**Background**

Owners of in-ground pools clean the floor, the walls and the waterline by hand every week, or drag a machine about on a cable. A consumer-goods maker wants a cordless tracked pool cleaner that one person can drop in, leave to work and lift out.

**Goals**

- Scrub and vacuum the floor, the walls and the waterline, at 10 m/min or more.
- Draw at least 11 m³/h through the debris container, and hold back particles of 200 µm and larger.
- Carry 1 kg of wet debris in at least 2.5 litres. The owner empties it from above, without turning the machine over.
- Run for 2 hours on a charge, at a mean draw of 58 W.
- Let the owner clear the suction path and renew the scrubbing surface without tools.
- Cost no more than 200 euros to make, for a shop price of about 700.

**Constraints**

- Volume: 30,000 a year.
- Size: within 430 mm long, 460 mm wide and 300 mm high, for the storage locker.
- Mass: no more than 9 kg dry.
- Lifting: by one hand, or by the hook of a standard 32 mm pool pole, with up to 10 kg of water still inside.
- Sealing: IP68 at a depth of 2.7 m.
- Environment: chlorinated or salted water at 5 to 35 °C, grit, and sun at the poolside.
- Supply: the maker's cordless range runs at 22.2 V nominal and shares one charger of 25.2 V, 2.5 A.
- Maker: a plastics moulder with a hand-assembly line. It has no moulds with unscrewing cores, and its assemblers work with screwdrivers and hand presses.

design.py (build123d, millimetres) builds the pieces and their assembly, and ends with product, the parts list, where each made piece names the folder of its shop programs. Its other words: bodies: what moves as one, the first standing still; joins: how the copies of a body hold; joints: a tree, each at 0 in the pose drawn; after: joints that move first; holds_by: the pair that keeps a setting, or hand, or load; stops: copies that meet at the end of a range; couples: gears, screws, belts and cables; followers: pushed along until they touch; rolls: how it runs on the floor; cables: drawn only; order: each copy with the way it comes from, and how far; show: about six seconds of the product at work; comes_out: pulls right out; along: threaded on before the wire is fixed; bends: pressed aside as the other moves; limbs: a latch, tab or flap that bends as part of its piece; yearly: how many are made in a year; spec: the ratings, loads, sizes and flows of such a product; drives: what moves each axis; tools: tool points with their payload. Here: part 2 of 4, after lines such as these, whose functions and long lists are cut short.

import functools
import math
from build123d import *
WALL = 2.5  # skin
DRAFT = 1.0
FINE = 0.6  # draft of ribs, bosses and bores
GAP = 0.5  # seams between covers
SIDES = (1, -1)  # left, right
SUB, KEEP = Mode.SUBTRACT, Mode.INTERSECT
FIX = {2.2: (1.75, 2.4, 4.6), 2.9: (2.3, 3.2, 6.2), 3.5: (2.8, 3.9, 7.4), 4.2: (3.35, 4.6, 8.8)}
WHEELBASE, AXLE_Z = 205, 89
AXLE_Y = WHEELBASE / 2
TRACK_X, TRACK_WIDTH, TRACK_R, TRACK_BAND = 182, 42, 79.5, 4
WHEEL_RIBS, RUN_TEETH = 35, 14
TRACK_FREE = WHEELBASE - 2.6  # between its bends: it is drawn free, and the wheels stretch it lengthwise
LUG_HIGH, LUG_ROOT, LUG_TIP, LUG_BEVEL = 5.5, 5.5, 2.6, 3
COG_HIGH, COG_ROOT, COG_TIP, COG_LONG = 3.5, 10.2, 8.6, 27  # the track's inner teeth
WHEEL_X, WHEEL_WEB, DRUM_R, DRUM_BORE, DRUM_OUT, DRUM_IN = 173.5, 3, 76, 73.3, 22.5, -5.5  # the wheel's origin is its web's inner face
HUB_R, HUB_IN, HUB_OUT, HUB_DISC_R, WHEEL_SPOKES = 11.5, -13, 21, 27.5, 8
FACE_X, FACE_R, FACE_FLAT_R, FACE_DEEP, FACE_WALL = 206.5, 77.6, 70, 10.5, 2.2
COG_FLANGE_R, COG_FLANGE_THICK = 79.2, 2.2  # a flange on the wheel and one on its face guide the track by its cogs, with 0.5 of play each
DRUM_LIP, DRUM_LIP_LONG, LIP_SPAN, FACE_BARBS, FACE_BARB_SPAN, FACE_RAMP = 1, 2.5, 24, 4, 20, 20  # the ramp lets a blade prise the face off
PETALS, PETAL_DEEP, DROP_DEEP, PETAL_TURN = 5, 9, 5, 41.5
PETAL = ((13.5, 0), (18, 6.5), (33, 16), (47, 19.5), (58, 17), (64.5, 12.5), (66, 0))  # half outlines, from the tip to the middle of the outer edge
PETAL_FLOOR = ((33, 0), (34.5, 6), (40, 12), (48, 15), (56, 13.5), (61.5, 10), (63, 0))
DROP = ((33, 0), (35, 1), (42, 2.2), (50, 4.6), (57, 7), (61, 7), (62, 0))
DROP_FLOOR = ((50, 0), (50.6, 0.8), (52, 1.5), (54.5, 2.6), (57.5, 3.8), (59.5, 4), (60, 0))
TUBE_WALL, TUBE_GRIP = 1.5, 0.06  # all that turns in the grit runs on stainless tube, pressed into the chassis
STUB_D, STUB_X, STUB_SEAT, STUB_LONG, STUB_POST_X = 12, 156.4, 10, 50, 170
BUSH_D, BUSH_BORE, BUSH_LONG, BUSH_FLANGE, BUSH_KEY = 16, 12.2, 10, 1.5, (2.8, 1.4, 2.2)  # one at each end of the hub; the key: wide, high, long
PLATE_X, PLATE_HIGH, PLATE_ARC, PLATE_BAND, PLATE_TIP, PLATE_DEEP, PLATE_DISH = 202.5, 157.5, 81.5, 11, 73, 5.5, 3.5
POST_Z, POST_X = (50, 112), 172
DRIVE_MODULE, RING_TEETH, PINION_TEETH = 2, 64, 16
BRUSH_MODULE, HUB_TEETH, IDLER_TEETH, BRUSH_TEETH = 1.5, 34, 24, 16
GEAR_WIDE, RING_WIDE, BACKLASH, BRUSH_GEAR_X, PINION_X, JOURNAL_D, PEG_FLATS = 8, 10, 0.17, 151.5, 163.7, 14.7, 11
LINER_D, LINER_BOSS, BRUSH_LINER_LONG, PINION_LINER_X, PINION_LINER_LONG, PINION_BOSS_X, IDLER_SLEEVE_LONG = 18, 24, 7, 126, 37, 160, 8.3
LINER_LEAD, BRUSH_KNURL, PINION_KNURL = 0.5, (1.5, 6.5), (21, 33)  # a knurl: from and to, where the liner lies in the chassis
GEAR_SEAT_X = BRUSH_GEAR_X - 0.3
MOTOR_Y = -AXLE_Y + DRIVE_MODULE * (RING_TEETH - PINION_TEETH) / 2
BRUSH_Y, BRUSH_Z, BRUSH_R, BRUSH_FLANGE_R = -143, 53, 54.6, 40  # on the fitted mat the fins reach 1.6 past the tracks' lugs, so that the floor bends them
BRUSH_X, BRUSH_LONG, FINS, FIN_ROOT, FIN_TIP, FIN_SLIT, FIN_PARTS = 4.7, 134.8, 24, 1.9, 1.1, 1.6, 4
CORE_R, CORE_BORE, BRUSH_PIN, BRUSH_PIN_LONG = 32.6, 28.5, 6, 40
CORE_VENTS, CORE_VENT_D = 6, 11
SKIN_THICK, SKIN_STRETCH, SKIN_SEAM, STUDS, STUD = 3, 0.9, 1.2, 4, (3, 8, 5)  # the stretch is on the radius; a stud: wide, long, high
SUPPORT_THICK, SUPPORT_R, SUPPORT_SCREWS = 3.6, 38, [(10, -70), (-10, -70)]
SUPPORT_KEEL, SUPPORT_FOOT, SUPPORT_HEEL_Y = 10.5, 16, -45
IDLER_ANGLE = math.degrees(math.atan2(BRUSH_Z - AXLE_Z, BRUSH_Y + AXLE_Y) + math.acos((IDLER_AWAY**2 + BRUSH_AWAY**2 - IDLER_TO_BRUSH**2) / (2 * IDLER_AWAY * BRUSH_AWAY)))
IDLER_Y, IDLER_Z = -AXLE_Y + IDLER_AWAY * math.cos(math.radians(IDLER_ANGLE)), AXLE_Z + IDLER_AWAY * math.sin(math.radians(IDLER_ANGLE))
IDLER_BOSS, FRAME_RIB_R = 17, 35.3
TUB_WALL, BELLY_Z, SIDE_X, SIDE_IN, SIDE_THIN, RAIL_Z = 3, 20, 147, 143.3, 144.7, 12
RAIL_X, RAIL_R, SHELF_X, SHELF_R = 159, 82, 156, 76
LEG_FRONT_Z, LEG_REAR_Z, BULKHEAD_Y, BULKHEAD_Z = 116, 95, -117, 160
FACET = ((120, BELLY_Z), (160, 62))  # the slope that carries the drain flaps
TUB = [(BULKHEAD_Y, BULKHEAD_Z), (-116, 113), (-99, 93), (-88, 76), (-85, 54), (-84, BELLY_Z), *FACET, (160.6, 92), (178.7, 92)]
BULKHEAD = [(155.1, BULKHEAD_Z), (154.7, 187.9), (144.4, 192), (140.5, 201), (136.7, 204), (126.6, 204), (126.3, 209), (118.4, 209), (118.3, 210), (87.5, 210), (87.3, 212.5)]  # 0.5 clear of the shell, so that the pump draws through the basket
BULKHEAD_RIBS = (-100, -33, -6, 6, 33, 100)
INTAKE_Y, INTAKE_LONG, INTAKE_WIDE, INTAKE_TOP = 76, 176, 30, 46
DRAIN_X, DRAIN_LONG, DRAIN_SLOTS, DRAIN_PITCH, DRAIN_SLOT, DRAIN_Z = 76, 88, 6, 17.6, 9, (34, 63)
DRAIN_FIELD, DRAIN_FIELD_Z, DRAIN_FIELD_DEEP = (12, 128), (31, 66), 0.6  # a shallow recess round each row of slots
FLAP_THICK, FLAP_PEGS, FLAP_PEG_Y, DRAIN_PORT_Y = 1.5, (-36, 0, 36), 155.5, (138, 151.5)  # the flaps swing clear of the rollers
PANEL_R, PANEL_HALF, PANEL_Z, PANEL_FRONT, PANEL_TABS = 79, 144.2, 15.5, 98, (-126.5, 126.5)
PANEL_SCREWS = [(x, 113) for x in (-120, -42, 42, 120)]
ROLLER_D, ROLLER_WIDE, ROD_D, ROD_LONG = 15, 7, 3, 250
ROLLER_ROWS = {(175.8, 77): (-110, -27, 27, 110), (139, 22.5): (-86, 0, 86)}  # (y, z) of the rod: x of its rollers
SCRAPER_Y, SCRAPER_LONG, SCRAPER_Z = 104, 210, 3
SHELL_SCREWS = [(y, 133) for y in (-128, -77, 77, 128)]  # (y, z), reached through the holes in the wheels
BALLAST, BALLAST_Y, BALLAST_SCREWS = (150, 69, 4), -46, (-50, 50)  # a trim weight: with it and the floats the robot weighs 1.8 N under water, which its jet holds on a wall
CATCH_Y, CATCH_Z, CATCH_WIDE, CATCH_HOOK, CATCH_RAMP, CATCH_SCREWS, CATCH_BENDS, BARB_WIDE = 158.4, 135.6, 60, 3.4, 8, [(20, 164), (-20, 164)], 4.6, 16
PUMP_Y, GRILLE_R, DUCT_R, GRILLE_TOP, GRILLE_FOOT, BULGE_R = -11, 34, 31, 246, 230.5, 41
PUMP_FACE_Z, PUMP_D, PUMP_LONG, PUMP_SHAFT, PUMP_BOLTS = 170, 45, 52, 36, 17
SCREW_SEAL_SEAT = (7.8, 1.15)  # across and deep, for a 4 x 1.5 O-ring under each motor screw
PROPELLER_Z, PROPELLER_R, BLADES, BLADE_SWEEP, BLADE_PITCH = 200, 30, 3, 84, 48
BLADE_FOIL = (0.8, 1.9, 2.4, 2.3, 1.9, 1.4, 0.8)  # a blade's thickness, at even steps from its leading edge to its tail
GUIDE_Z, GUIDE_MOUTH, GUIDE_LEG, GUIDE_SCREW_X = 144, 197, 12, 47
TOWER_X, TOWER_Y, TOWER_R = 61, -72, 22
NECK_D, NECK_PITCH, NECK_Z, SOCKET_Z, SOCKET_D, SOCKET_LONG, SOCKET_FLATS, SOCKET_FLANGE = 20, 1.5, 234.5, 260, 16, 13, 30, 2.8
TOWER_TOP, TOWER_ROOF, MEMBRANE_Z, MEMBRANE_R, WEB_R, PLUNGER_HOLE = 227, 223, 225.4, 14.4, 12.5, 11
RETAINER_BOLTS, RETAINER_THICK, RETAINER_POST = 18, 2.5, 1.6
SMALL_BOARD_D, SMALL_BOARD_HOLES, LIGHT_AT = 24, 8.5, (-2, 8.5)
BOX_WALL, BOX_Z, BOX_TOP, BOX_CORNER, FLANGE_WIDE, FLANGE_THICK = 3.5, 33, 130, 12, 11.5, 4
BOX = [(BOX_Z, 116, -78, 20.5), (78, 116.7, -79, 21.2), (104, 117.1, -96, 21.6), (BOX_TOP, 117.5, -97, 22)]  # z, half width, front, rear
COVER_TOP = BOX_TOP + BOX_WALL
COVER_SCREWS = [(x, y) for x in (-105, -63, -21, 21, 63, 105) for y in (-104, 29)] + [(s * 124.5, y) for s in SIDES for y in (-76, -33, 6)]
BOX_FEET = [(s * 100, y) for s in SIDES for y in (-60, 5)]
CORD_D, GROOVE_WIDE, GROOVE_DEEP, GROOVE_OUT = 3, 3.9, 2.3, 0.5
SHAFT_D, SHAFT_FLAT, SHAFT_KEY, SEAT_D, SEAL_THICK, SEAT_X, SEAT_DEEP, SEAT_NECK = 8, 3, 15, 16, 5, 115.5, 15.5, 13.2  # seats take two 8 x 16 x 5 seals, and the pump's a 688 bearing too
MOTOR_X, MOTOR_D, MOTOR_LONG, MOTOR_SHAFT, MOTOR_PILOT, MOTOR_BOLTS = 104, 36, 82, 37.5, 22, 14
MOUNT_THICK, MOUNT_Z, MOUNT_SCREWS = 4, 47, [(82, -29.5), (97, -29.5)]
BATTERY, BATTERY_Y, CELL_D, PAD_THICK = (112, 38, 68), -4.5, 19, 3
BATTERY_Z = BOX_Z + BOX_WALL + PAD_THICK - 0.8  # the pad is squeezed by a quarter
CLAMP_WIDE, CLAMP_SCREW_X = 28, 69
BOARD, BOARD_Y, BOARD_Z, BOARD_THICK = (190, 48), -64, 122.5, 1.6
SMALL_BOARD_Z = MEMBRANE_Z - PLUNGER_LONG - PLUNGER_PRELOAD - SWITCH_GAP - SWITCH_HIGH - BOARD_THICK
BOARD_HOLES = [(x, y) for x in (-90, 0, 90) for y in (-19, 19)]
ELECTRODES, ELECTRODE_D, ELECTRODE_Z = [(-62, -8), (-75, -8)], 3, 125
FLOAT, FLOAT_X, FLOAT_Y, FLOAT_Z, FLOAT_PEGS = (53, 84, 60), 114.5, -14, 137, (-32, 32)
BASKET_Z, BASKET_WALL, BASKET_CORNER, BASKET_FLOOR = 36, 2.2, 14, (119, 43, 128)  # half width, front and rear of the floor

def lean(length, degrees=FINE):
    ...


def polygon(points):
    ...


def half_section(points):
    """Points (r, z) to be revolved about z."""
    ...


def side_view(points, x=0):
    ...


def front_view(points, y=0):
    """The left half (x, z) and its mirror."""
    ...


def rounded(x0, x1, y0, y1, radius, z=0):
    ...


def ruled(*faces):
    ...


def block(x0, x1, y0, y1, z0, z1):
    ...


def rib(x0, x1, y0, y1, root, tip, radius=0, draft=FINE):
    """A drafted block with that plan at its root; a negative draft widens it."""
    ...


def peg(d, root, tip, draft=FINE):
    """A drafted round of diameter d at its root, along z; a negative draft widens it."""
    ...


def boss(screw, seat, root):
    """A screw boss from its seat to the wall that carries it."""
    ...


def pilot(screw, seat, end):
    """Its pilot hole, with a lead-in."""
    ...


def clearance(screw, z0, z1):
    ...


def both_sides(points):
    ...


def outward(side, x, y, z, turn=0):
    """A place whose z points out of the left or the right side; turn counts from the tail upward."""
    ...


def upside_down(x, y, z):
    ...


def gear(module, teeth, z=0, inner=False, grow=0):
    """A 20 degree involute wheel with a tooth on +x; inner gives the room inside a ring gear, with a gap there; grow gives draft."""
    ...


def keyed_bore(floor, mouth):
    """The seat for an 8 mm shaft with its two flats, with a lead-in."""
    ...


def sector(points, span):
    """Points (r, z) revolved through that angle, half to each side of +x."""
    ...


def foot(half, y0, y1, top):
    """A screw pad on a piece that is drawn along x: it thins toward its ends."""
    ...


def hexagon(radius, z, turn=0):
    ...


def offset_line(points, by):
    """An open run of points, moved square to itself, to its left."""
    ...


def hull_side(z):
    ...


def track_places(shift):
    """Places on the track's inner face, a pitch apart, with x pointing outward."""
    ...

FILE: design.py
def make_track():
    half, tip = TRACK_WIDTH / 2, TRACK_BAND + LUG_HIGH
    lug = ruled(polygon([(TRACK_BAND - 0.5, s * LUG_ROOT / 2, z) for s, z in ((-1, -half), (1, -half), (1, half - 0.5), (-1, half - 0.5))]),
                polygon([(tip, s * LUG_TIP / 2, z) for s, z in ((-1, 1 - half), (1, 1 - half), (1, half - LUG_BEVEL), (-1, half - LUG_BEVEL))]))
    cog = Solid.extrude(polygon([(x, y, -COG_LONG / 2) for x, y in ((0.5, -COG_ROOT / 2), (0.5, COG_ROOT / 2), (-COG_HIGH, COG_TIP / 2), (-COG_HIGH, -COG_TIP / 2))]), (0, 0, COG_LONG))
    with BuildPart() as part:
        with BuildSketch():
            SlotCenterToCenter(TRACK_FREE, 2 * (TRACK_R + TRACK_BAND))
            SlotCenterToCenter(TRACK_FREE, 2 * TRACK_R, mode=SUB)
        extrude(amount=half, both=True)
        with Locations(*track_places(0)):
            add(lug)
        with Locations(*track_places(0.5)):
            add(cog)
    return part.part


def bush_key(play, z):
    """Keeps the bush from turning in the wheel."""
    wide, high, long = BUSH_KEY
    return block(-wide / 2 - play, wide / 2 + play, 1 - BUSH_D / 2, -BUSH_D / 2 - high - 2 * play, z, z + long + 3 * play)


def lip_window():
    """The room under one lip of the drum, out through the web; its ends keep the face's barb from turning."""
    bore, under, low = DRUM_BORE + lean(DRUM_OUT), DRUM_OUT - DRUM_LIP_LONG, DRUM_IN - COG_FLANGE_THICK - 1
    roof = [(bore + 0.03, under - lean(DRUM_LIP, FACE_RAMP)), (bore - DRUM_LIP, under), (bore - DRUM_LIP - 0.4, under)]
    room = sector([(DRUM_BORE - 3.5, low), (bore + 0.03 + lean(under - low), low), *roof], 2 * LIP_SPAN)
    half = lean(DRUM_BORE, LIP_SPAN / 2)
    return room & rib(0, 2 * DRUM_R, -half, half, low, under, draft=DRAFT)


def bush_places():
    """On the wheel, where each bush's flange lies."""
    return [Pos(0, 0, HUB_IN), upside_down(0, 0, HUB_OUT)]


def make_wheel():
    """Toothed drum, ring gear and hub gear in one; the rear wheels are the same moulding."""
    ring_r, gear_bore = DRIVE_MODULE * RING_TEETH / 2 + 5.2, BRUSH_MODULE * HUB_TEETH / 2 - 4.5
    flange, bore, taper = DRUM_IN - COG_FLANGE_THICK, DRUM_BORE + lean(DRUM_OUT), lean(DRUM_OUT - DRUM_IN)
    with BuildPart() as part:
        revolve(half_section([
            (BUSH_D / 2, HUB_IN), (HUB_DISC_R - 0.2, HUB_IN), (HUB_DISC_R, 0), (DRUM_BORE, 0), (DRUM_BORE + 0.15, flange), (COG_FLANGE_R, flange), (COG_FLANGE_R + 0.1, DRUM_IN), (DRUM_R, DRUM_IN),
            (DRUM_R - taper, DRUM_OUT), (bore, DRUM_OUT), (DRUM_BORE, WHEEL_WEB),
            (HUB_DISC_R - 2.6, WHEEL_WEB), (HUB_DISC_R - 2.8, HUB_IN + 3), (HUB_R, HUB_IN + 3), (HUB_R - 0.35, HUB_OUT), (BUSH_D / 2, HUB_OUT),
            (BUSH_D / 2, HUB_OUT - BUSH_LONG), (BUSH_D / 2 - 0.2, HUB_OUT - BUSH_LONG - 0.5), (BUSH_D / 2 - 0.35, HUB_IN + BUSH_LONG + 0.5), (BUSH_D / 2, HUB_IN + BUSH_LONG + 0.2)]), Axis.Z)
        extrude(gear(BRUSH_MODULE, HUB_TEETH, HUB_IN), GEAR_WIDE, dir=(0, 0, -1))
        add(peg(2 * gear_bore, HUB_IN, HUB_IN - GEAR_WIDE, -FINE), mode=SUB)
        add(peg(2 * ring_r, 0, -RING_WIDE).cut(ruled(gear(DRIVE_MODULE, RING_TEETH, inner=True), gear(DRIVE_MODULE, RING_TEETH, -RING_WIDE, True, lean(RING_WIDE)))))
        tooth = lambda z, less: polygon([(r, s * (w - less), z) for r, s, w in ((DRUM_R - 1, -1, 1.8), (TRACK_R - less, -1, 1.3), (TRACK_R - less, 1, 1.3), (DRUM_R - 1, 1, 1.8))])
        with PolarLocations(0, WHEEL_RIBS):
            add(ruled(tooth(DRUM_IN, 0), tooth(DRUM_OUT, taper)))
        with PolarLocations(0, WHEEL_SPOKES, 180 / WHEEL_SPOKES):
            add([rib(HUB_R - 1.5, HUB_DISC_R - 1.5, -1.1, 1.1, HUB_IN + 2, HUB_OUT - 5), rib(HUB_DISC_R - 3, DRUM_BORE + 1, -0.75, 0.75, WHEEL_WEB, WHEEL_WEB + 6.5)])
        lip = [(bore + 0.5, WHEEL_WEB), (bore + 0.5, DRUM_OUT), (bore, DRUM_OUT), (bore - DRUM_LIP, DRUM_OUT - 1.2), (bore - DRUM_LIP - lean(DRUM_OUT - 4.2), WHEEL_WEB)]
        half = lean(DRUM_BORE, LIP_SPAN / 2) + 2
        with PolarLocations(0, FACE_BARBS):
            add(sector(lip, 2 * LIP_SPAN) & rib(0, 2 * DRUM_R, -half, half, 0, DRUM_OUT + 1))
            add(lip_window(), mode=SUB)
        with Locations(*bush_places()):
            add(bush_key(0.1, 0), mode=SUB)
        with PolarLocations(45, FACE_BARBS, 45):
            Hole(13)
    return part.part


def petal(points, z, grow=0):
    """A petal or a drop along +x, from its half outline."""
    half = offset_line([(points[1][0], -points[1][1]), *points, (points[-2][0], -points[-2][1])], grow)[1:-1]
    side = [(x, y, z) for x, y in half[:-1]]
    other = [(x, -y, z) for x, y, z in side[:0:-1]]
    return Face(Wire([Edge.make_spline(other + side, parameters=list(range(11))), Edge.make_three_point_arc(side[-1], (half[-1][0], 0, z), other[0])]))


def make_wheel_face():
    """Its origin is the middle of its show face; four barbs on its spigot snap behind the lips of the wheel's drum."""
    spigot, catch, end = DRUM_BORE - 0.9, -FACE_DEEP - DRUM_LIP_LONG, -FACE_DEEP - 9
    barb = half_section([(spigot - 1, catch), (spigot + 0.1, catch), (spigot + 1.05, catch - lean(0.95, FACE_RAMP)), (spigot + 1, catch - 2.5), (spigot - 0.3, end + 1), (spigot - 1, end + 1)])
    with BuildPart() as part:
        revolve(half_section([(0, 0), (FACE_FLAT_R, 0), (FACE_R - 0.2, -3.5), (FACE_R, COG_FLANGE_THICK - FACE_DEEP), (COG_FLANGE_R - 0.1, COG_FLANGE_THICK - FACE_DEEP), (COG_FLANGE_R, -FACE_DEEP), (FACE_R - 2, -FACE_DEEP), (FACE_R - 2.3, -5), (spigot + 1.2, -4.2),
                              (spigot + 1.1, -FACE_DEEP), (spigot, -FACE_DEEP), (spigot - 0.1, end + 1), (spigot - 0.6, end), (spigot - 1.7, end),
                              (spigot - 1.9, -FACE_WALL - 0.4), (FACE_FLAT_R - 0.5, -FACE_WALL), (0, -FACE_WALL)]), Axis.Z)
        fillet(part.edges().filter_by(GeomType.CIRCLE).group_by(Axis.Z)[-1], 12)
        fillet(part.edges().filter_by(GeomType.CIRCLE).filter_by(lambda e: abs(e.radius - FACE_R + 0.2) < 0.01), 2.5)
        with PolarLocations(0, FACE_BARBS, -FACE_BARB_SPAN / 2):
            add(Solid.revolve(barb, FACE_BARB_SPAN, Axis.Z))
        with PolarLocations(0, PETALS, PETAL_TURN):
            add(ruled(petal(PETAL, -1, 2), petal(PETAL_FLOOR, -PETAL_DEEP - FACE_WALL, 1.2)))
        with PolarLocations(0, PETALS, PETAL_TURN + 180 / PETALS):
            add(ruled(petal(DROP, -1, 1.5), petal(DROP_FLOOR, -DROP_DEEP - 2, 1)))
            add(ruled(petal(DROP, 0.1), petal(DROP_FLOOR, -DROP_DEEP)), mode=SUB)
        with PolarLocations(0, PETALS, PETAL_TURN):
            add(ruled(petal(PETAL, 0.1), petal(PETAL_FLOOR, -PETAL_DEEP)), mode=SUB)
    return part.part


def make_wheel_bush():
    r, bore = BUSH_D / 2 + 0.04, BUSH_BORE / 2
    with BuildPart() as part:
        revolve(half_section([(bore + 0.5, -BUSH_FLANGE), (r + 1.5, -BUSH_FLANGE), (r + 1.5, 0), (r, 0), (r, BUSH_LONG - 1), (r - 0.4, BUSH_LONG),
                              (bore + 0.5, BUSH_LONG), (bore, BUSH_LONG - 1), (bore, 0.5 - BUSH_FLANGE)]), Axis.Z)
        add(bush_key(0, 0))
    return part.part


def tube(d, long):
    with BuildPart() as part:
        with BuildSketch():
            Circle(d / 2)
            Circle(d / 2 - TUBE_WALL, mode=SUB)
        extrude(amount=long)
    return part.part


def make_wheel_stub():
    """Pressed into the side wall; a screw from outside holds it on the floor of its socket, and the wheel on it."""
    return tube(STUB_D, STUB_LONG)


def make_idler_sleeve():
    return tube(STUB_D, IDLER_SLEEVE_LONG)


def liner(long):
    """A plain bearing, with a lead-in at the end that goes in first."""
    with BuildPart() as part:
        add(tube(LINER_D, long))
        chamfer(part.edges().group_by(Axis.Z)[0].sort_by(SortBy.RADIUS)[-1], LINER_LEAD)
    return part.part


def make_brush_liner():
    return liner(BRUSH_LINER_LONG)


def make_pinion_liner():
    """The pinion's outer bearing. It reaches on into the sealed box's seal boss, and so lines the gearmotor up with itself."""
    return liner(PINION_LINER_LONG)


def plate_body(inset):
    """The side plate as a solid, with x upward: a raised band along each wheel, and a crowned field between them."""
    half, back = PLATE_HIGH / 2, -PLATE_DEEP - inset
    wheels = lambda r, z0, z1, draft: [Pos(0, s * AXLE_Y) * peg(2 * r, z0, z1, draft) for s in SIDES]
    body = rib(inset - half, half - inset, inset - PLATE_TIP, PLATE_TIP - inset, back, -inset, draft=2).cut(*wheels(PLATE_ARC + inset - 0.2, back - 1, 1, -2))
    ends = [(s * (half + 5), -AXLE_Y, z) for z in (-PLATE_DISH - 0.3 - inset, 2) for s in SIDES]
    field = Face(Wire([Edge.make_three_point_arc(ends[0], (0, -AXLE_Y, -0.7 - inset), ends[1]), *(Edge.make_line(ends[a], ends[b]) for a, b in ((1, 3), (3, 2), (2, 0)))]))
    return body.cut(Solid.extrude(field, (0, WHEELBASE, 0)).cut(*wheels(PLATE_ARC + PLATE_BAND + 9 - inset, -9, 3, 45)))


def make_side_plate():
    end = POST_X - 3 - PLATE_X
    with BuildPart() as part:
        add(plate_body(0))
        add(plate_body(2.2), mode=SUB)
        add(rib(-62, 62, -0.9, 0.9, -2.6, -12))
        with Locations(*((z - AXLE_Z, 0) for z in POST_Z)):
            add([peg(8, end, -2, -FINE), rib(-0.9, 0.9, -15, 15, -2, -12)])
            add(pilot(4.2, end, -4.5), mode=SUB)
    return part.part


def make_pinion():
    """Its origin is its teeth's inner face; its hollow stem runs in the liner, and reaches onto the gearmotor's flats."""
    shaft_end = MOTOR_X + MOTOR_SHAFT - PINION_X
    end, r = shaft_end - SHAFT_KEY, JOURNAL_D / 2
    with BuildPart() as part:
        extrude(gear(DRIVE_MODULE, PINION_TEETH), GEAR_WIDE, dir=(0, 0, 1))
        revolve(half_section([(0, 0), (r + 0.05, 0), (r + 0.05 + lean(end), end + 0.5), (r - 0.8, end), (0, end)]), Axis.Z)
        revolve(half_section([(0, GEAR_WIDE), (10.8, GEAR_WIDE), (10.7, 2.8), (4.6, 2.8), (4.3, shaft_end + 3), (2.2, shaft_end + 3), (2.2, shaft_end), (0, shaft_end)]), Axis.Z, mode=SUB)
        add(keyed_bore(shaft_end, end), mode=SUB)
    return part.part


def make_idler():
    bore = STUB_D / 2 + 0.1
    with BuildPart() as part:
        extrude(gear(BRUSH_MODULE, IDLER_TEETH), GEAR_WIDE, dir=(0, 0, 1))
        revolve(half_section([(8.7, GEAR_WIDE), (13.6, GEAR_WIDE), (13.5, 2.6), (8.8, 2.6)]), Axis.Z, mode=SUB)
        revolve(half_section([(0, 0), (bore + 0.5, 0), (bore, 0.5), (bore + lean(GEAR_WIDE - 0.5), GEAR_WIDE), (0, GEAR_WIDE)]), Axis.Z, mode=SUB)
    return part.part


def make_brush_gear():
    """Gear, journal and a hexagon that drives the brush end."""
    shoulder = BRUSH_X + BRUSH_LONG + WALL - BRUSH_GEAR_X
    end, corner = shoulder - 11, PEG_FLATS / math.sqrt(3)
    with BuildPart() as part:
        extrude(gear(BRUSH_MODULE, BRUSH_TEETH), GEAR_WIDE, dir=(0, 0, 1))
        add([peg(JOURNAL_D, 0, shoulder), ruled(hexagon(corner, shoulder), hexagon(corner - 0.2, end))])
        revolve(half_section([(0, GEAR_WIDE), (7.5, GEAR_WIDE), (7.4, 2.6), (3.9, 2.6), (3.6, end + 2.5), (1.95, end + 2.5), (1.95, end), (0, end)]), Axis.Z, mode=SUB)
    return part.part


def brush_studs(play, draft):
    """Two rows, one on each side of the mat's seam, which lies along +x. They stand parallel, and so lean toward the seam: the mat's pull draws it down on them."""
    wide, long, high = (size / 2 + play for size in STUD)
    def stud(side, z):
        r, angle = CORE_R - lean(z), math.radians(360 / FINS)
        x, y = r * math.cos(angle), side * (r + 0.5) * math.sin(angle)
        return Plane.YZ * rib(y - wide, y + wide, z - long, z + long, x - 0.8 - 20 * play, x + 2 * high, 1, draft)
    return [stud(side, (k + 0.5) * BRUSH_LONG / STUDS) for side in SIDES for k in range(STUDS)]


def make_brush_core():
    """Its origin is the skin's side of its flange; its hub runs on the centre pin, and the two blind bores keep the pin in its place."""
    taper, bore, web, floor = lean(BRUSH_LONG), BRUSH_PIN / 2 + 0.1, 13, BRUSH_PIN_LONG / 2 + 0.6 - BRUSH_X
    with BuildPart() as part:
        revolve(half_section([(CORE_BORE + 1, -WALL), (BRUSH_FLANGE_R, -WALL), (BRUSH_FLANGE_R, 0), (CORE_R, 0), (CORE_R - taper, BRUSH_LONG), (CORE_BORE + taper, BRUSH_LONG), (CORE_BORE, web + WALL),
                              (5.6, web + WALL), (5.4, floor + 2), (0, floor + 2), (0, floor), (bore, floor), (bore + lean(floor - 1.1), 1.1), (bore + 0.6, 0.6), (5.6, 0.6), (5.8, web), (CORE_BORE + 0.7, web)]), Axis.Z)
        add(brush_studs(0, DRAFT))
        with PolarLocations(CORE_BORE - 0.5 - CORE_VENT_D / 2, CORE_VENTS):
            add(peg(CORE_VENT_D, web - 1, web + 4, 0), mode=SUB)  # close to the bore, they let water in and air out however the brush stands
        with PolarLocations(CORE_R - 2, 2, 45):
            add(rib(-4, 4, -3.1, 3.1, BRUSH_LONG - 5, BRUSH_LONG + 1, draft=-DRAFT), mode=SUB)
    return part.part


def make_brush_end():
    """Closes the core at its outer end, with two lugs in its notches; its origin is the skin's side of its flange."""
    bore, floor, corner = CORE_BORE + lean(BRUSH_LONG), WALL - 11, (PEG_FLATS + 0.15) / math.sqrt(3)
    thrust = SIDE_IN + 0.6 - BRUSH_X - BRUSH_LONG  # a collar that runs against the liner
    with BuildPart() as part:
        revolve(half_section([(0, WALL), (7.6, WALL), (7.8, thrust), (9.6, thrust), (9.8, WALL), (BRUSH_FLANGE_R - 1, WALL), (BRUSH_FLANGE_R, 1.5), (BRUSH_FLANGE_R, 0), (bore + 0.012, 0), (bore + 0.012 - lean(9), -9), (bore - 0.7, -10), (bore - 2, -10), (bore - 2.2, 0),
                              (8.6, 0), (8.4, floor - WALL), (3.7, floor - WALL), (3.6, floor - 12.5), (0, floor - 12.5)]), Axis.Z)
        with PolarLocations(bore, 2, 45):
            add(rib(-1, 1.1, -3, 3, 0, -4.7))
        add([ruled(hexagon(corner, WALL), hexagon(corner - 0.2, floor)), pilot(3.5, floor, floor - 13)], mode=SUB)
    return part.part


def make_brush_skin():
    """An open mat that the owner wraps round the core, stretches and buttons onto its studs; it is drawn free."""
    long, inside, taper = BRUSH_LONG - 0.2, CORE_R - SKIN_STRETCH, lean(BRUSH_LONG - 0.2)
    outside, tip = inside + SKIN_THICK, BRUSH_R - SKIN_STRETCH
    fin = lambda z, draft: polygon([(r, t / 2, z + less) for r, less, t in ((outside - 1.6, 0, -FIN_ROOT), (tip, draft, -FIN_TIP), (tip, draft, FIN_TIP), (outside - 1.6, 0, FIN_ROOT))])
    with BuildPart() as part:
        revolve(half_section([(inside, 0), (outside, 0), (outside - taper, long), (inside - taper, long)]), Axis.Z)
        for row in (0, 1):
            slits = [(k + 1 - row / 2) * long / FIN_PARTS for k in range(FIN_PARTS - 1 + row)]
            spans = zip([0.3, *(z + FIN_SLIT / 2 for z in slits)], [*(z - FIN_SLIT / 2 for z in slits), long - 0.3])
            with PolarLocations(0, FINS // 2, (row + 0.5) * 360 / FINS):
                add([ruled(fin(a, 0.25), fin(b, -0.25)) for a, b in spans])
        add([block(0, BRUSH_R, -SKIN_SEAM / 2, SKIN_SEAM / 2, 0, long), *brush_studs(0.15, -DRAFT)], mode=SUB)
    return part.part


def make_centre_support():
    """Its origin lies on the brush's axis. Its foot is screwed under the belly; foot and keel make a tee through the neck, and the heel takes the prying."""
    wall_y, belly, heel = TUB[4][0] - 0.5 - BRUSH_Y, BELLY_Z - BRUSH_Z, SUPPORT_HEEL_Y - BRUSH_Y
    keel = [(0, -SUPPORT_R), (wall_y - 12, belly - SUPPORT_KEEL), (wall_y + 16, belly - SUPPORT_KEEL), (heel - 1, belly - 4)]
    web = lambda x, front, thin: side_view([(front, belly - thin), (wall_y + 5, belly - thin), (wall_y + 5, belly - 3 + thin), (front, belly - 3 + thin)], x)
    with BuildPart() as part:
        with BuildSketch(Plane.YZ):
            Circle(SUPPORT_R)
            add(polygon([*keel, (heel - 1, belly), (wall_y + 1.2, belly), (wall_y, belly + 1.5), (wall_y, 0), (wall_y - 3, 18), (20, SUPPORT_R - 7)]))
            with PolarLocations(22, 4, 45):
                Circle(8, mode=SUB)
        extrude(amount=SUPPORT_THICK / 2, both=True)
        with Locations(*(outward(side, 0, 0, 0) for side in SIDES)):
            add(peg(11.4, 0, BRUSH_X + 0.3))
        with Locations(outward(1, 0, 0, 0)):
            add(peg(BRUSH_PIN - 0.08, -8, 8, 0), mode=SUB)
        add([foot(SUPPORT_FOOT, wall_y + 2, heel, belly), *(ruled(web(side, wall_y - 12, 0.05), web(side * (SUPPORT_FOOT - 1), wall_y + 2.5, 0.25)) for side in SIDES)])
        with Locations(*((x, y - BRUSH_Y) for x, y in SUPPORT_SCREWS)):
            add(clearance(3.5, belly - 4, belly + 1), mode=SUB)
    return part.part


# Chassis


def stadium(radius, x):
    """The outline round both axles, in the plane x."""
    bends = [Edge.make_three_point_arc(*((x, s * (AXLE_Y + a), AXLE_Z + b) for a, b in ((0, radius), (radius, 0), (0, -radius)))) for s in SIDES]
    return Face(Wire(bends + [Edge.make_line((x, AXLE_Y, AXLE_Z + s * radius), (x, -AXLE_Y, AXLE_Z + s * radius)) for s in SIDES]))


def side_frame(inset, x0):
    """The left side wall as a solid out to its rail and its shelf; with an inset, the gear recess in it."""
    def outline(x, radius):
        return stadium(radius - inset + (1 if inset else -1) * lean(x - SIDE_X, DRAFT), x)
    def steps(x):
        less = inset + (-1 if inset else 1) * lean(x - SIDE_X, DRAFT)
        return side_view([(-200, RAIL_Z + less), (200, RAIL_Z + less), (200, LEG_REAR_Z - 0.2 - less), (0, LEG_REAR_Z - 0.2 - less), (-1, LEG_FRONT_Z - less), (-200, LEG_FRONT_Z - less)], x)
    rail_x, shelf_x = RAIL_X + inset, SHELF_X + 2 * inset
    rail = ruled(outline(x0, RAIL_R), outline(rail_x, RAIL_R)) & ruled(steps(x0), steps(rail_x))
    return rail.fuse(ruled(outline(x0, SHELF_R), outline(shelf_x, SHELF_R)) & block(0, 200, -200, 200, 60, 200))


def tub_room(inset):
    """All above the tub's line, moved in by inset, and out past the side walls."""
    line = offset_line(TUB, inset)
    line = [(line[0][0] - lean(100), BULKHEAD_Z + 100), *line[:-1], (260, line[-1][1]), (260, BULKHEAD_Z + 100)]
    return Solid.extrude(side_view(line, -200), (400, 0, 0))


def wall_face(z, up=True):
    """x of the side wall's inner face, which opens upward inside the tub and downward outside it."""
    low, high = (SIDE_IN, SIDE_THIN) if up else (SIDE_THIN, SIDE_IN)
    return low + (high - low) * (z - RAIL_Z) / (AXLE_Z + SHELF_R - RAIL_Z)


def between_sides(up):
    return Solid.extrude(front_view([(wall_face(z, up), z) for z in (-60, 260)], -260), (0, 520, 0))


def facet_plane():
    """The outer face of the drain slope: y up the slope, z into the tub."""
    (y0, z0), (y1, z1) = FACET
    return Plane((0, y0, z0), x_dir=(1, 0, 0), z_dir=(0, z0 - z1, y1 - y0))


def facet_z(y):
    (y0, z0), (y1, z1) = FACET
    return z0 + (y - y0) * (z1 - z0) / (y1 - y0)


def drain_ports():
    return [block(s * DRAIN_X + a * 2, s * DRAIN_X + a * (DRAIN_LONG / 2 - 2), *DRAIN_PORT_Y, BELLY_Z - 1, 60) for s in SIDES for a in SIDES]


def inlet(grow, z0, z1):
    """The intake's outline, grown by so much at z0, and narrowing upward."""
    return rib(-INTAKE_LONG / 2 - grow, INTAKE_LONG / 2 + grow, INTAKE_Y - INTAKE_WIDE / 2 - grow, INTAKE_Y + INTAKE_WIDE / 2 + grow, z0, z1, 4 + grow, DRAFT)


def bulkhead():
    """The tub's front wall above the shelves, shaped to the shell."""
    top = BULKHEAD[-1][1]
    fin = side_view([(BULKHEAD_Y, BULKHEAD_Z), (BULKHEAD_Y + TUB_WALL, BULKHEAD_Z), (BULKHEAD_Y + TUB_WALL - lean(top - BULKHEAD_Z), top), (BULKHEAD_Y + lean(top - BULKHEAD_Z), top)], -200)
    return Solid.extrude(fin, (400, 0, 0)) & Solid.extrude(front_view(BULKHEAD, -130), (0, 30, 0))

def make_chassis():
    floor, gear_seat, (_, (low_y, _)) = BELLY_Z + TUB_WALL, GEAR_SEAT_X, ROLLER_ROWS
    tube_bore = STUB_D - 2 * TUBE_WALL
    with BuildPart() as side:
        add(side_frame(0, SIDE_IN - 1))
        add(side_frame(2.7, SIDE_X), mode=SUB)
        with Locations(*(outward(1, 0, s * AXLE_Y, AXLE_Z) for s in SIDES)):
            add([peg(STUB_D + 7, SIDE_X, STUB_X), peg(tube_bore - 0.05, STUB_X, STUB_POST_X)])
            with PolarLocations(0, 4, 45):
                add(rib(7, FRAME_RIB_R, -1, 1, SIDE_X, gear_seat))
        with Locations(outward(1, 0, MOTOR_Y, AXLE_Z)):
            add(peg(LINER_BOSS, SIDE_X, PINION_BOSS_X))
        with Locations(outward(1, 0, BRUSH_Y, BRUSH_Z)):
            add(peg(LINER_BOSS, SIDE_X, gear_seat))
        with Locations(outward(1, 0, IDLER_Y, IDLER_Z, IDLER_ANGLE)):
            add([peg(IDLER_BOSS, SIDE_X, gear_seat), peg(tube_bore + TUBE_GRIP, gear_seat, BRUSH_GEAR_X + GEAR_WIDE - 0.5, 0), peg(tube_bore + TUBE_GRIP, BRUSH_GEAR_X + GEAR_WIDE - 0.5, BRUSH_GEAR_X + GEAR_WIDE + 0.3, 20)])
            with PolarLocations(0, 4):
                add(rib(7, FRAME_RIB_R, -1, 1, SIDE_X, gear_seat - 0.4))
        with Locations(*(outward(1, 0, 0, z) for z in POST_Z)):
            add(peg(11.6, SIDE_X, POST_X))
        for y, z in SHELL_SCREWS:
            with Locations(outward(1, 0, y, z)):
                add(boss(3.5, hull_side(z + 4) - WALL, SIDE_X))
    with BuildPart() as part:
        add([side.part, side.part.mirror(Plane.YZ)])
        add([between_sides(True) & tub_room(TUB_WALL / 2), between_sides(False).cut(tub_room(TUB_WALL / 2))], mode=SUB)
        extrude(side_view(TUB + offset_line(TUB, TUB_WALL)[::-1]), SIDE_THIN + 0.5, both=True)
        add(bulkhead())
        add([rib(x - 1.3, x + 1.3, BULKHEAD_Y - 6, BULKHEAD_Y + 2, BULKHEAD_Z, 115) for x in BULKHEAD_RIBS])
        add(side_holes(1) + side_holes(-1), mode=SUB)
        spigot = inlet(WALL, floor, INTAKE_TOP)
        add(spigot.chamfer(1.2, None, spigot.edges().group_by(Axis.Z)[-1]))
        add([inlet(0, BELLY_Z, INTAKE_TOP + 1), *drain_ports()], mode=SUB)
        for s in SIDES:
            for y in (58, 98):  # the basket's guides and seats
                add([rib(s * (BASKET_FLOOR[0] + 1), s * (SIDE_X - 1), y - 1.4, y + 1.4, floor, 80), rib(s * 95, s * (BASKET_FLOOR[0] + 3), y - 1.1, y + 1.1, floor, BASKET_Z)])
            add([rib(s * DRAIN_X + x - 1.2, s * DRAIN_X + x + 1.2, FLAP_PEG_Y - 1.5, FLAP_PEG_Y + 1.5, facet_z(FLAP_PEG_Y) + 2, facet_z(FLAP_PEG_Y) - 7) for x in FLAP_PEGS])
        for (y, z), root in zip(ROLLER_ROWS, (TUB[-1][1] + 1, facet_z(low_y) + 2)):  # pegs that keep the rods in their cradles
            add([rib(x - 1.2, x + 1.2, y - 1.8, y + 1.8, root, z + ROD_D / 2 + 0.1) for x in both_sides_x((DRAIN_X,) if z > 50 else (14, DRAIN_X + 47))])
        with Locations(*CATCH_SCREWS):
            add(boss(2.9, LEG_REAR_Z - 9, LEG_REAR_Z - 1))
            add(pilot(2.9, LEG_REAR_Z, LEG_REAR_Z - 7.5), mode=SUB)
        add([block(x - 1.4, x + 1.4, 169.6, 175.4, 90, 97) for x in PANEL_TABS], mode=SUB)
        with Locations(*PANEL_SCREWS, *SUPPORT_SCREWS):
            add(boss(3.5, floor + 8.5, floor))
            add(pilot(3.5, BELLY_Z, floor + 9), mode=SUB)
        with Locations(*BOX_FEET):
            add([peg(14, floor, floor + 3)])
            add([peg(FIX[4.2][2] + 1, floor, floor + 4, -10), peg(FIX[4.2][1] + 0.6, BELLY_Z, floor, 0)], mode=SUB)  # loose, since the liners locate the box
        with Locations(*((x, BALLAST_Y) for x in BALLAST_SCREWS)):
            add(peg(5.5, BELLY_Z, floor, 0), mode=SUB)
    return part.part


def both_sides_x(values):
    return [s * x for s in SIDES for x in values]


def tube_seat(d, floor, mouth):
    """A bore that grips a tube, with a lead-in."""
    r = (d - TUBE_GRIP) / 2
    return Solid.revolve(half_section([(0, floor), (r, floor), (r, mouth - 0.5), (r + 0.5, mouth), (0, mouth)]), 360, Axis.Z)


def side_holes(side):
    """What the slide's pins make in a side wall."""
    at = lambda y, z, *solids: [outward(side, 0, y, z) * s for s in solids]
    inside, seat = SIDE_IN - 0.5, STUB_X - STUB_SEAT
    socket = [tube_seat(STUB_D, seat, STUB_X).cut(peg(STUB_D - 2 * TUBE_WALL - 0.05, seat, STUB_X, 0)), pilot(4.2, STUB_POST_X, SIDE_X)]
    holes = at(AXLE_Y, AXLE_Z, *socket) + at(-AXLE_Y, AXLE_Z, *socket) + at(MOTOR_Y, AXLE_Z, tube_seat(LINER_D, inside, PINION_BOSS_X)) + at(BRUSH_Y, BRUSH_Z, tube_seat(LINER_D, inside, GEAR_SEAT_X))
    holes += at(IDLER_Y, IDLER_Z, pilot(4.2, BRUSH_GEAR_X + GEAR_WIDE + 0.3, SIDE_X - 1))
    for z in POST_Z:
        holes += at(0, z, peg(FIX[4.2][1] + 0.5, POST_X, inside).fuse(peg(8.4, POST_X, POST_X - 3, 2)))
    for y, z in SHELL_SCREWS:
        holes += at(y, z, pilot(3.5, hull_side(z + 4) - WALL, inside))
    return holes


def panel_room(inset):
    """All above the rear panel's outer face, moved in by inset."""
    r, z, top = PANEL_R - inset, PANEL_Z + inset, AXLE_Z - 4
    on = lambda h: (-200, AXLE_Y + math.sqrt(r * r - (AXLE_Z - h) ** 2), h)
    corners = [on(top), (-200, on(top)[1] + lean(100, DRAFT), top + 100), (-200, 0, top + 100), (-200, 0, z), on(z)]
    return Solid.extrude(Face(Wire([Edge.make_three_point_arc(on(z), on(50), on(top)), *(Edge.make_line(a, b) for a, b in zip(corners, corners[1:]))])), (400, 0, 0))


def panel_windows():
    """Drain slots in their recesses, and the crossed pockets of the upper rollers."""
    (_, z), places = next(iter(ROLLER_ROWS.items()))
    slots = [s * DRAIN_X + (k - (DRAIN_SLOTS - 1) / 2) * DRAIN_PITCH for s in SIDES for k in range(DRAIN_SLOTS)]
    window = lambda x, wide, z0, z1: Plane.XZ * rib(x - wide / 2, x + wide / 2, z0, z1, -190, -150, draft=FINE)
    outside = block(-200, 200, 140, 200, 0, 100).cut(panel_room(WALL + 0.3))
    cuts = [window(x, DRAIN_SLOT, *DRAIN_Z) for x in slots] + [window(x, ROLLER_WIDE + 1, z - 8.5, z + 8).fuse(window(x, 21, z - 2.5, z + 2.5)) for x in places]
    near, far = DRAIN_FIELD
    fields = [Plane.XZ * rib(s * near, s * far, *DRAIN_FIELD_Z, -190, -150, 3) for s in SIDES]
    return [*(c & outside for c in cuts), *(c.cut(panel_room(DRAIN_FIELD_DEEP)) for c in fields)]


def make_rear_panel():
    flat, top = PANEL_Z + WALL, LEG_REAR_Z - 0.3
    (high_y, high_z), (low_y, low_z) = ROLLER_ROWS
    with BuildPart() as part:
        add(panel_room(0))
        add(panel_room(WALL), mode=SUB)
        add(rib(-PANEL_HALF, PANEL_HALF, PANEL_FRONT, 200, PANEL_Z - 1, top), mode=KEEP)
        inner = [rib(x - 0.8, x + 0.8, high_y - 4.5, 190, high_z + 2, 40, draft=-FINE) for x in both_sides_x((14, DRAIN_X, 122))]
        inner += [rib(x - 1, x + 1, low_y - 4.5, low_y + 6, low_z + 2.5, PANEL_Z, draft=-FINE) for x in both_sides_x((9, DRAIN_X + 2, DRAIN_X + 18))]
        inner += [rib(x - 0.9, x + 0.9, 170, 175, LEG_REAR_Z + 1, 45, draft=-FINE) for x in PANEL_TABS]
        inner += [rib(x - 0.9, x + 0.9, low_y - 4, low_y + 4, low_z + 2.5, PANEL_Z, draft=-FINE) for x in PANEL_TABS]
        flap_face = facet_plane() * block(-200, 200, -50, 100, 0.25 - FLAP_THICK, 50)
        inner += [rib(s * DRAIN_X + x - 0.9, s * DRAIN_X + x + 0.9, FLAP_PEG_Y - 3, FLAP_PEG_Y + 3, 63, 20, draft=-FINE).cut(flap_face) for s in SIDES for x in (-DRAIN_PITCH, DRAIN_PITCH)]
        add([panel_room(WALL / 2) & solid for solid in inner])
        for y, z in ROLLER_ROWS:  # cradles, open upward and ahead
            r = ROD_D / 2
            extrude(side_view([(y + r + 0.15, z + 3), (y + r + 0.05, z - r), (y - 0.65, z - r), (y - 3.65 - r, z + 3)]), ROD_LONG / 2 + 0.1, both=True, mode=SUB)
        add(panel_windows(), mode=SUB)
        add([rib(x - ROLLER_WIDE / 2 - 0.3, x + ROLLER_WIDE / 2 + 0.3, low_y - 8, low_y + 8.2, PANEL_Z, 30, draft=-FINE) for x in ROLLER_ROWS[low_y, low_z]], mode=SUB)
        add(block(-SCRAPER_LONG / 2 - 0.3, SCRAPER_LONG / 2 + 0.3, SCRAPER_Y - 1.3, SCRAPER_Y + 1.3, 0, 30), mode=SUB)
        with Locations(*PANEL_SCREWS):
            add([boss(3.5, BELLY_Z, flat)])
            add(clearance(3.5, PANEL_Z, BELLY_Z), mode=SUB)
    return part.part


def make_roller():
    r, bore, half = ROLLER_D / 2, ROD_D / 2 + 0.13, ROLLER_WIDE / 2
    quarter = [(bore, 0), (bore, half), (3.3, half), (3.4, 1.2), (r - 2.3, 1.2), (r - 2.2, half), (r - 1, half), (r - 0.2, half - 1.2), (r, 0)]
    with BuildPart() as part:
        revolve(half_section(quarter[1:] + [(a, -z) for a, z in quarter[-2:0:-1]]), Axis.Z)
    return part.part


def make_roller_rod():
    with BuildPart() as part:
        Cylinder(ROD_D / 2, ROD_LONG)
    return part.part


def scraper_section():
    """A tee whose head is pinched between the belly and the rear panel; its origin is the head's underside."""
    tip, head = SCRAPER_Z - PANEL_Z - WALL, BELLY_Z - PANEL_Z - WALL + 0.3
    return [(-4, 0), (-1.1, 0), (-0.6, tip), (0.6, tip), (1.1, 0), (4, 0), (4, head), (-4, head)]


def make_scraper():
    with BuildPart() as part:
        extrude(side_view(scraper_section()), SCRAPER_LONG / 2, both=True)
    return part.part


def drain_flap_sketch():
    """It lies on the drain slope, with y up the slope."""
    along = lambda y: math.hypot(y - FACET[0][0], facet_z(y) - FACET[0][1])
    with BuildSketch() as sketch:
        add(rounded(-DRAIN_LONG / 2 - 1.5, DRAIN_LONG / 2 + 1.5, along(DRAIN_PORT_Y[0] - 2.4), along(159), 2))
        with Locations(*((x, along(FLAP_PEG_Y) - 0.8) for x in FLAP_PEGS)):
            RectangleRounded(3, 6, 0.5, mode=SUB)
    return sketch.sketch


def make_drain_flap():
    with BuildPart() as part:
        extrude(drain_flap_sketch(), FLAP_THICK)
    return part.part


# Sealed box


def box_outline(row, grow, z=None):
    height, half, front, rear = row
    return rounded(-half - grow, half + grow, front - grow, rear + grow, BOX_CORNER + grow, height if z is None else z)


def flange(grow, root, tip):
    return ruled(box_outline(BOX[-1], grow, root), box_outline(BOX[-1], grow - lean(abs(tip - root), DRAFT), tip))


def box_room():
    heights = (BOX_Z + BOX_WALL, BOX[1][0] + 1, BOX[2][0] + 1, BOX_TOP)
    return ruled(*(box_outline(row, -BOX_WALL, z) for row, z in zip(BOX, heights)))


def seal_seat(floor, shoulder):
    """The bore for the lip seals, from its shoulder outward; it grips them by 0.3, and the pump's bearing by 0.06."""
    r = SEAT_D / 2 - 0.03
    return Solid.revolve(half_section([(0, floor), (SEAT_NECK / 2, floor), (SEAT_NECK / 2, shoulder), (r, shoulder), (r, shoulder + SEAT_DEEP - 0.4), (r + 0.4, shoulder + SEAT_DEEP), (0, shoulder + SEAT_DEEP)]), 360, Axis.Z)


def clamp_screws():
    return both_sides([(CLAMP_SCREW_X, BATTERY_Y)])


def make_motor_box():
    floor = BOX_Z + BOX_WALL
    long, wide, _ = BATTERY
    with BuildPart() as part:
        add([ruled(*(box_outline(row, 0) for row in BOX)), flange(FLANGE_WIDE, BOX_TOP, BOX_TOP - FLANGE_THICK)])
        with Locations(*(outward(side, 0, MOTOR_Y, AXLE_Z) for side in SIDES)):
            add(peg(LINER_BOSS - 0.5, SEAT_X, SEAT_X + SEAT_DEEP))
        add(box_room(), mode=SUB)
        with Locations(*(outward(side, 0, MOTOR_Y, AXLE_Z) for side in SIDES)):
            add([seal_seat(SEAT_X - 3, SEAT_X), tube_seat(LINER_D + 3 * TUBE_GRIP, PINION_LINER_X, SEAT_X + SEAT_DEEP)], mode=SUB)
        add(flange(GROOVE_OUT + GROOVE_WIDE / 2, BOX_TOP, BOX_TOP - GROOVE_DEEP).cut(flange(GROOVE_OUT - GROOVE_WIDE / 2, BOX_TOP - 3, BOX_TOP + 1)), mode=SUB)
        with Locations(*COVER_SCREWS):
            add(boss(3.5, BOX_TOP - 11.5, BOX_TOP - FLANGE_THICK))
            add(pilot(3.5, BOX_TOP, BOX_TOP - 11.5), mode=SUB)
        with Locations(*BOX_FEET):
            add(boss(4.2, BELLY_Z + TUB_WALL, BOX_Z))
            add(pilot(4.2, BELLY_Z + TUB_WALL, BOX_Z + 0.8), mode=SUB)
        with Locations(*both_sides(MOUNT_SCREWS), *clamp_screws()):
            add(boss(3.5, MOUNT_Z, floor))
            add(pilot(3.5, MOUNT_Z, floor - 0.6), mode=SUB)
        add([rib(x - 1.1, x + 1.1, MOTOR_Y - 17, MOTOR_Y + 17, floor, MOUNT_Z) for x in both_sides_x([MOTOR_X - 4])])
        for x in both_sides_x([(long - CELL_D) / 2, (long - CELL_D) / 10]):  # they locate the pack by its cells
            add([rib(x - 1.2, x + 1.2, BOX[0][2] + 2, BATTERY_Y - wide / 2, floor, floor + 10), rib(x - 1.2, x + 1.2, BATTERY_Y + wide / 2, BOX[0][3] - 1, floor, floor + 20)])
    return part.part


def make_gasket():
    """A round cord, drawn free; the cover squeezes it by a quarter."""
    front = BOX[-1][2]
    path = box_outline(BOX[-1], GROOVE_OUT, 0).outer_wire()
    with BuildPart() as part:
        with BuildSketch(Plane((0, front - GROOVE_OUT, 0), z_dir=(1, 0, 0))):
            Circle(CORD_D / 2)
        sweep(path=path)
    return part.part


def cover_room():
    """The hollows of the three towers, from below."""
    inside = 2 * (TOWER_R - 3)
    pump = Pos(0, PUMP_Y) * peg(PUMP_D + 2, PUMP_FACE_Z, BOX_TOP, -DRAFT)
    port = peg(inside, NECK_Z - 3, BOX_TOP, -FINE)
    bosses = [Rot(0, 0, 120 * k) * Pos(RETAINER_BOLTS, 0) * boss(2.9, TOWER_TOP - 11.5, TOWER_TOP) for k in range(3)]
    button = peg(inside, TOWER_ROOF, BOX_TOP, -FINE).cut(*bosses)
    return [pump, Pos(-TOWER_X, TOWER_Y) * port, Pos(TOWER_X, TOWER_Y) * button]


def pump_bolts():
    return both_sides([(PUMP_BOLTS, PUMP_Y)])


def make_box_cover():
    """Three towers rise from it: for the pump motor, the charging socket and the button."""
    pump_top = PUMP_FACE_Z + BOX_WALL
    with BuildPart() as part:
        add(flange(FLANGE_WIDE, BOX_TOP, COVER_TOP))
        add([rib(x - 1.2, x + 1.2, BOX[-1][2] - 1, BOX[-1][3] + 1, COVER_TOP, COVER_TOP + 7) for x in both_sides_x((31, 82))])
        add(rib(-TOWER_X, TOWER_X, TOWER_Y - 1.2, TOWER_Y + 1.2, COVER_TOP, COVER_TOP + 7))
        with Locations((0, PUMP_Y)):
            add([peg(PUMP_D + 2 + 2 * BOX_WALL, pump_top, COVER_TOP, -DRAFT), peg(SEAT_D + 6.5, pump_top, PUMP_FACE_Z + 2 + SEAT_DEEP)])
        with Locations((-TOWER_X, TOWER_Y)):
            add(peg(2 * TOWER_R, NECK_Z, COVER_TOP, -FINE))
            fence = (SOCKET_FLATS + 0.3) / math.sqrt(3)  # holds the socket's hexagon against the cap's torque
            add(peg(2 * TOWER_R - 4, NECK_Z, NECK_Z + 2.6).cut(ruled(hexagon(fence, NECK_Z), hexagon(fence + 0.1, NECK_Z + 2.6))))
        with Locations((TOWER_X, TOWER_Y)):
            add(peg(2 * TOWER_R, TOWER_TOP, COVER_TOP, -FINE))
        add(cover_room(), mode=SUB)
        with Locations((-TOWER_X, TOWER_Y)):
            add(peg(SOCKET_D + 0.3, NECK_Z - 3, NECK_Z, 0), mode=SUB)
        with Locations((TOWER_X, TOWER_Y)):
            add([peg(2 * MEMBRANE_R + 1, MEMBRANE_Z, TOWER_TOP, 0), peg(PLUNGER_HOLE, TOWER_ROOF, MEMBRANE_Z, 0), Pos(*LIGHT_AT) * peg(3, TOWER_ROOF, MEMBRANE_Z, 0)], mode=SUB)
            with PolarLocations(RETAINER_BOLTS, 3):
                add(pilot(2.9, TOWER_TOP, TOWER_TOP - 9), mode=SUB)
            with Locations(*both_sides([(SMALL_BOARD_HOLES, 0)])):
                add(boss(2.2, SMALL_BOARD_Z + BOARD_THICK, TOWER_ROOF))
                add(pilot(2.2, SMALL_BOARD_Z + BOARD_THICK, TOWER_ROOF + 0.6), mode=SUB)
        with Locations((0, PUMP_Y)):
            add(seal_seat(PUMP_FACE_Z, PUMP_FACE_Z + 2), mode=SUB)
        with Locations(*pump_bolts()):
            add([peg(4.2, PUMP_FACE_Z, pump_top, 0), peg(SCREW_SEAL_SEAT[0], pump_top - SCREW_SEAL_SEAT[1], pump_top, 0)], mode=SUB)
        with Locations(*COVER_SCREWS):
            add(clearance(3.5, BOX_TOP, COVER_TOP), mode=SUB)
        with Locations(*both_sides([(GUIDE_SCREW_X, PUMP_Y)])):
            add(boss(3.5, GUIDE_Z, COVER_TOP))
            add(pilot(3.5, GUIDE_Z, COVER_TOP - 0.8), mode=SUB)
        with Locations(*((x, BOARD_Y + y) for x, y in BOARD_HOLES)):
            add(boss(2.9, BOARD_Z, BOX_TOP))
            add(pilot(2.9, BOARD_Z, BOX_TOP + 1), mode=SUB)
        with Locations(*ELECTRODES):
            add(peg(8, COVER_TOP, COVER_TOP + 5))
            add(peg(ELECTRODE_D + 0.1, BOX_TOP, COVER_TOP + 5, 0), mode=SUB)
        with Locations(*both_sides([(FLOAT_X, FLOAT_Y + y) for y in FLOAT_PEGS])):
            add([rib(-1.3, 1.3, -4, 4, COVER_TOP, FLOAT_Z + 20), rib(-7, 7, -1.1, 1.1, COVER_TOP, FLOAT_Z)])
        add([rib(x - 8, x + 8, y, y + way * 2, BOX_TOP, BOX_TOP - 3, draft=5) for x in both_sides_x([95]) for y, way in ((BOX[-1][2] + BOX_WALL + 0.3, 1), (BOX[-1][3] - BOX_WALL - 0.3, -1))])  # locate it in the box
    return part.part


def motor_bolts():
    return [(MOTOR_BOLTS * math.cos(math.radians(a)), MOTOR_BOLTS * math.sin(math.radians(a))) for a in range(45, 360, 90)]


def make_left_mount():
    """An angle: its origin is the middle of the gearmotor's face, with the shaft along +x. Its spigot centres the gearhead in the neck of the seals' seat."""
    foot, half = MOUNT_Z - AXLE_Z, MOTOR_D / 2 + 0.5
    reach = min(x for x, _ in MOUNT_SCREWS) - 6 - MOTOR_X
    along_x = lambda y0, y1, z0, z1, x1: ruled(side_view([(y0, z0), (y1, z0), (y1, z1), (y0, z1)], MOUNT_THICK / 2), side_view([(y0 + 0.4, z0), (y1 - 0.4, z0), (y1 - 0.4, z1 - 0.4), (y0 + 0.4, z1 - 0.4)], x1))
    with BuildPart() as part:
        with BuildSketch(Plane.YZ):
            Circle(half)
            add(rounded(-half, half, foot, 0, 0))
            with Locations(*motor_bolts()):
                Circle(1.6, mode=SUB)
        extrude(amount=MOUNT_THICK)
        spigot, end = SEAT_NECK / 2 - 0.05, SEAT_X - 0.3 - MOTOR_X
        with Locations(outward(1, 0, 0, 0)):
            add(Solid.revolve(half_section([(0, MOUNT_THICK), (spigot + 0.3, MOUNT_THICK), (spigot, end - 3), (spigot, end - 0.5), (spigot - 0.5, end), (0, end)]), 360, Axis.Z))
            add([peg(MOTOR_PILOT + 0.1, 0, 2.2, 0), peg(SHAFT_D + 1.2, 0, end)], mode=SUB)
        add(along_x(-half, MOUNT_SCREWS[0][1] - MOTOR_Y + 5.5, foot, foot + MOUNT_THICK + 0.3, reach))
        for y in both_sides_x([half - 3]):
            add(ruled(side_view([(y - 1.2, foot + 1), (y + 1.2, foot + 1), (y + 1.2, -16), (y - 1.2, -16)], 1), side_view([(y - 1, foot + 1), (y + 1, foot + 1), (y + 1, foot + 3), (y - 1, foot + 3)], -16)))
        with Locations(*((x - MOTOR_X, y - MOTOR_Y) for x, y in MOUNT_SCREWS)):
            add([clearance(3.5, foot, foot + 5), peg(8, foot + MOUNT_THICK - 0.2, foot + 5, 0)], mode=SUB)
    return part.part


def make_right_mount():
    with BuildPart() as part:
        add(mirror(make_left_mount(), Plane.YZ, mode=Mode.PRIVATE))
    return part.part


def clamp_line():
    """The underside (x, z) of the battery clamp."""
    top, inner = BATTERY_Z + BATTERY[2] + PAD_THICK - 0.8 - MOUNT_Z, BATTERY[0] / 2 + 0.2
    return [(CLAMP_SCREW_X + 6, 0), (inner + 2, 0), (inner, top), (-inner, top), (-inner - 2, 0), (-CLAMP_SCREW_X - 6, 0)]


def make_battery_clamp():
    """A top hat over the pack; its origin lies between its feet."""
    line = clamp_line()
    with BuildPart() as part:
        extrude(polygon([(x, 0, z) for x, z in line + offset_line(line, -WALL)[::-1]]), CLAMP_WIDE / 2, both=True)
        add(rib(-90, 90, -CLAMP_WIDE / 2 + 0.1, CLAMP_WIDE / 2 - 0.1, 0, BATTERY[2], draft=DRAFT), mode=KEEP)
        with Locations(*both_sides([(CLAMP_SCREW_X, 0)])):
            add(clearance(3.5, 0, WALL), mode=SUB)
    return part.part


def pad_sketch():
    return rounded(-BATTERY[0] / 2 + 4, BATTERY[0] / 2 - 4, -12, 12, 3)


def make_battery_pad():
    with BuildPart() as part:
        extrude(pad_sketch(), PAD_THICK, dir=(0, 0, 1))
    return part.part


def make_main_board():
    with BuildPart() as part:
        with BuildSketch():
            RectangleRounded(*BOARD, 3)
            with Locations(*BOARD_HOLES):
                Circle(1.6, mode=SUB)
        extrude(amount=BOARD_THICK)
    return part.part


def make_button_board():
    with BuildPart() as part:
        with BuildSketch():
            Circle(SMALL_BOARD_D / 2)
            with Locations(*both_sides([(SMALL_BOARD_HOLES, 0)])):
                Circle(1.2, mode=SUB)
        extrude(amount=BOARD_THICK)
    return part.part


def blade(heights, r0, r1):
    """A piece of a helix, between pairs of heights over the blade's middle face, from its leading edge to its tail."""
    angles = [BLADE_SWEEP * (0.5 - k / (len(heights) - 1)) for k in range(len(heights))]
    section = lambda a, low, high: Rot(0, 0, a) * half_section([(r, 7 - a * BLADE_PITCH / 360 + z) for r, z in ((r0, low), (r1, low), (r1, high), (r0, high))])
    return Solid.make_loft([section(a, *pair).outer_wire() for a, pair in zip(angles, heights)])


def under_blade(deep, r0, r1):
    """What lies below a blade's middle face."""
    return blade([(-deep, 0)] * len(BLADE_FOIL), r0, r1)


def make_propeller():
    """Left-handed; turned anticlockwise as seen from above it throws water upward. Its origin lies on the shaft's shoulder."""
    end = PUMP_FACE_Z + PUMP_SHAFT - PROPELLER_Z
    with BuildPart() as part:
        revolve(half_section([(0, 0), (7.5, 0), (7.3, 14), (5, 14), (4.8, end + 3), (2.2, end + 3), (2.2, end), (0, end)]), Axis.Z)
        add(keyed_bore(end, 0), mode=SUB)
        with PolarLocations(0, BLADES):
            add([blade([(-thick / 2, thick / 2) for thick in BLADE_FOIL], 6.5, PROPELLER_R), under_blade(15, 6, 9) & peg(15.4, 0, 14, -DRAFT)])  # a pad under each blade
    return part.part


def guide_inside():
    """The flow guide's inner face (r, z), from its feet to its top."""
    mouth, top = GUIDE_MOUTH - GUIDE_Z, GRILLE_FOOT - GAP - GUIDE_Z
    return [(GUIDE_SCREW_X - 7.5, 0), (DUCT_R + 6.2, mouth), (DUCT_R + 3.5, mouth), (DUCT_R + 1.2, mouth + 2.5), (DUCT_R + 0.3, mouth + 6), (DUCT_R, top)]


def make_flow_guide():
    inside = guide_inside()
    mouth, top = inside[1][1], inside[-1][1]
    outside = [(DUCT_R + 2.4, top), (DUCT_R + 2.7, mouth + 7), (DUCT_R + 4.3, mouth + 3), (DUCT_R + 8.5, mouth + 2.5), (GUIDE_SCREW_X - 5.1, WALL), (GUIDE_SCREW_X + 5.5, WALL), (GUIDE_SCREW_X + 5.5, 0)]
    with BuildPart() as part:
        revolve(half_section(inside + outside), Axis.Z)
        legs = Solid.extrude(side_view([(-GUIDE_LEG - 3, 0), (GUIDE_LEG + 3, 0), (GUIDE_LEG - 2, top), (2 - GUIDE_LEG, top)], -60), (120, 0, 0))
        add(legs.fuse(peg(2 * (DUCT_R + 6.1), mouth, top, DRAFT)), mode=KEEP)
        with Locations(*both_sides([(GUIDE_SCREW_X, 0)])):
            add(clearance(3.5, 0, WALL), mode=SUB)
    return part.part


def make_float():
    wide, long, high = FLOAT
    with BuildPart() as part:
        add(rib(-wide / 2, wide / 2, -long / 2, long / 2, 0, high, 6, 2))
        fillet(part.edges().group_by(Axis.Z)[-1], 3.5)
        with Locations(*((0, y) for y in FLOAT_PEGS)):
            add(rib(-0.9, 0.9, -3.6, 3.6, 0, 20.5), mode=SUB)  # 0.7 tight on the pegs
    return part.part


def ballast_sketch():
    with BuildSketch() as sketch:
        RectangleRounded(*BALLAST[:2], 6)
        with Locations(*((x, 0) for x in BALLAST_SCREWS)):
            Circle(2.75, mode=SUB)
        with Locations(*((x, y - BALLAST_Y) for x, y in SUPPORT_SCREWS)):
            Circle(4.25, mode=SUB)
    return sketch.sketch
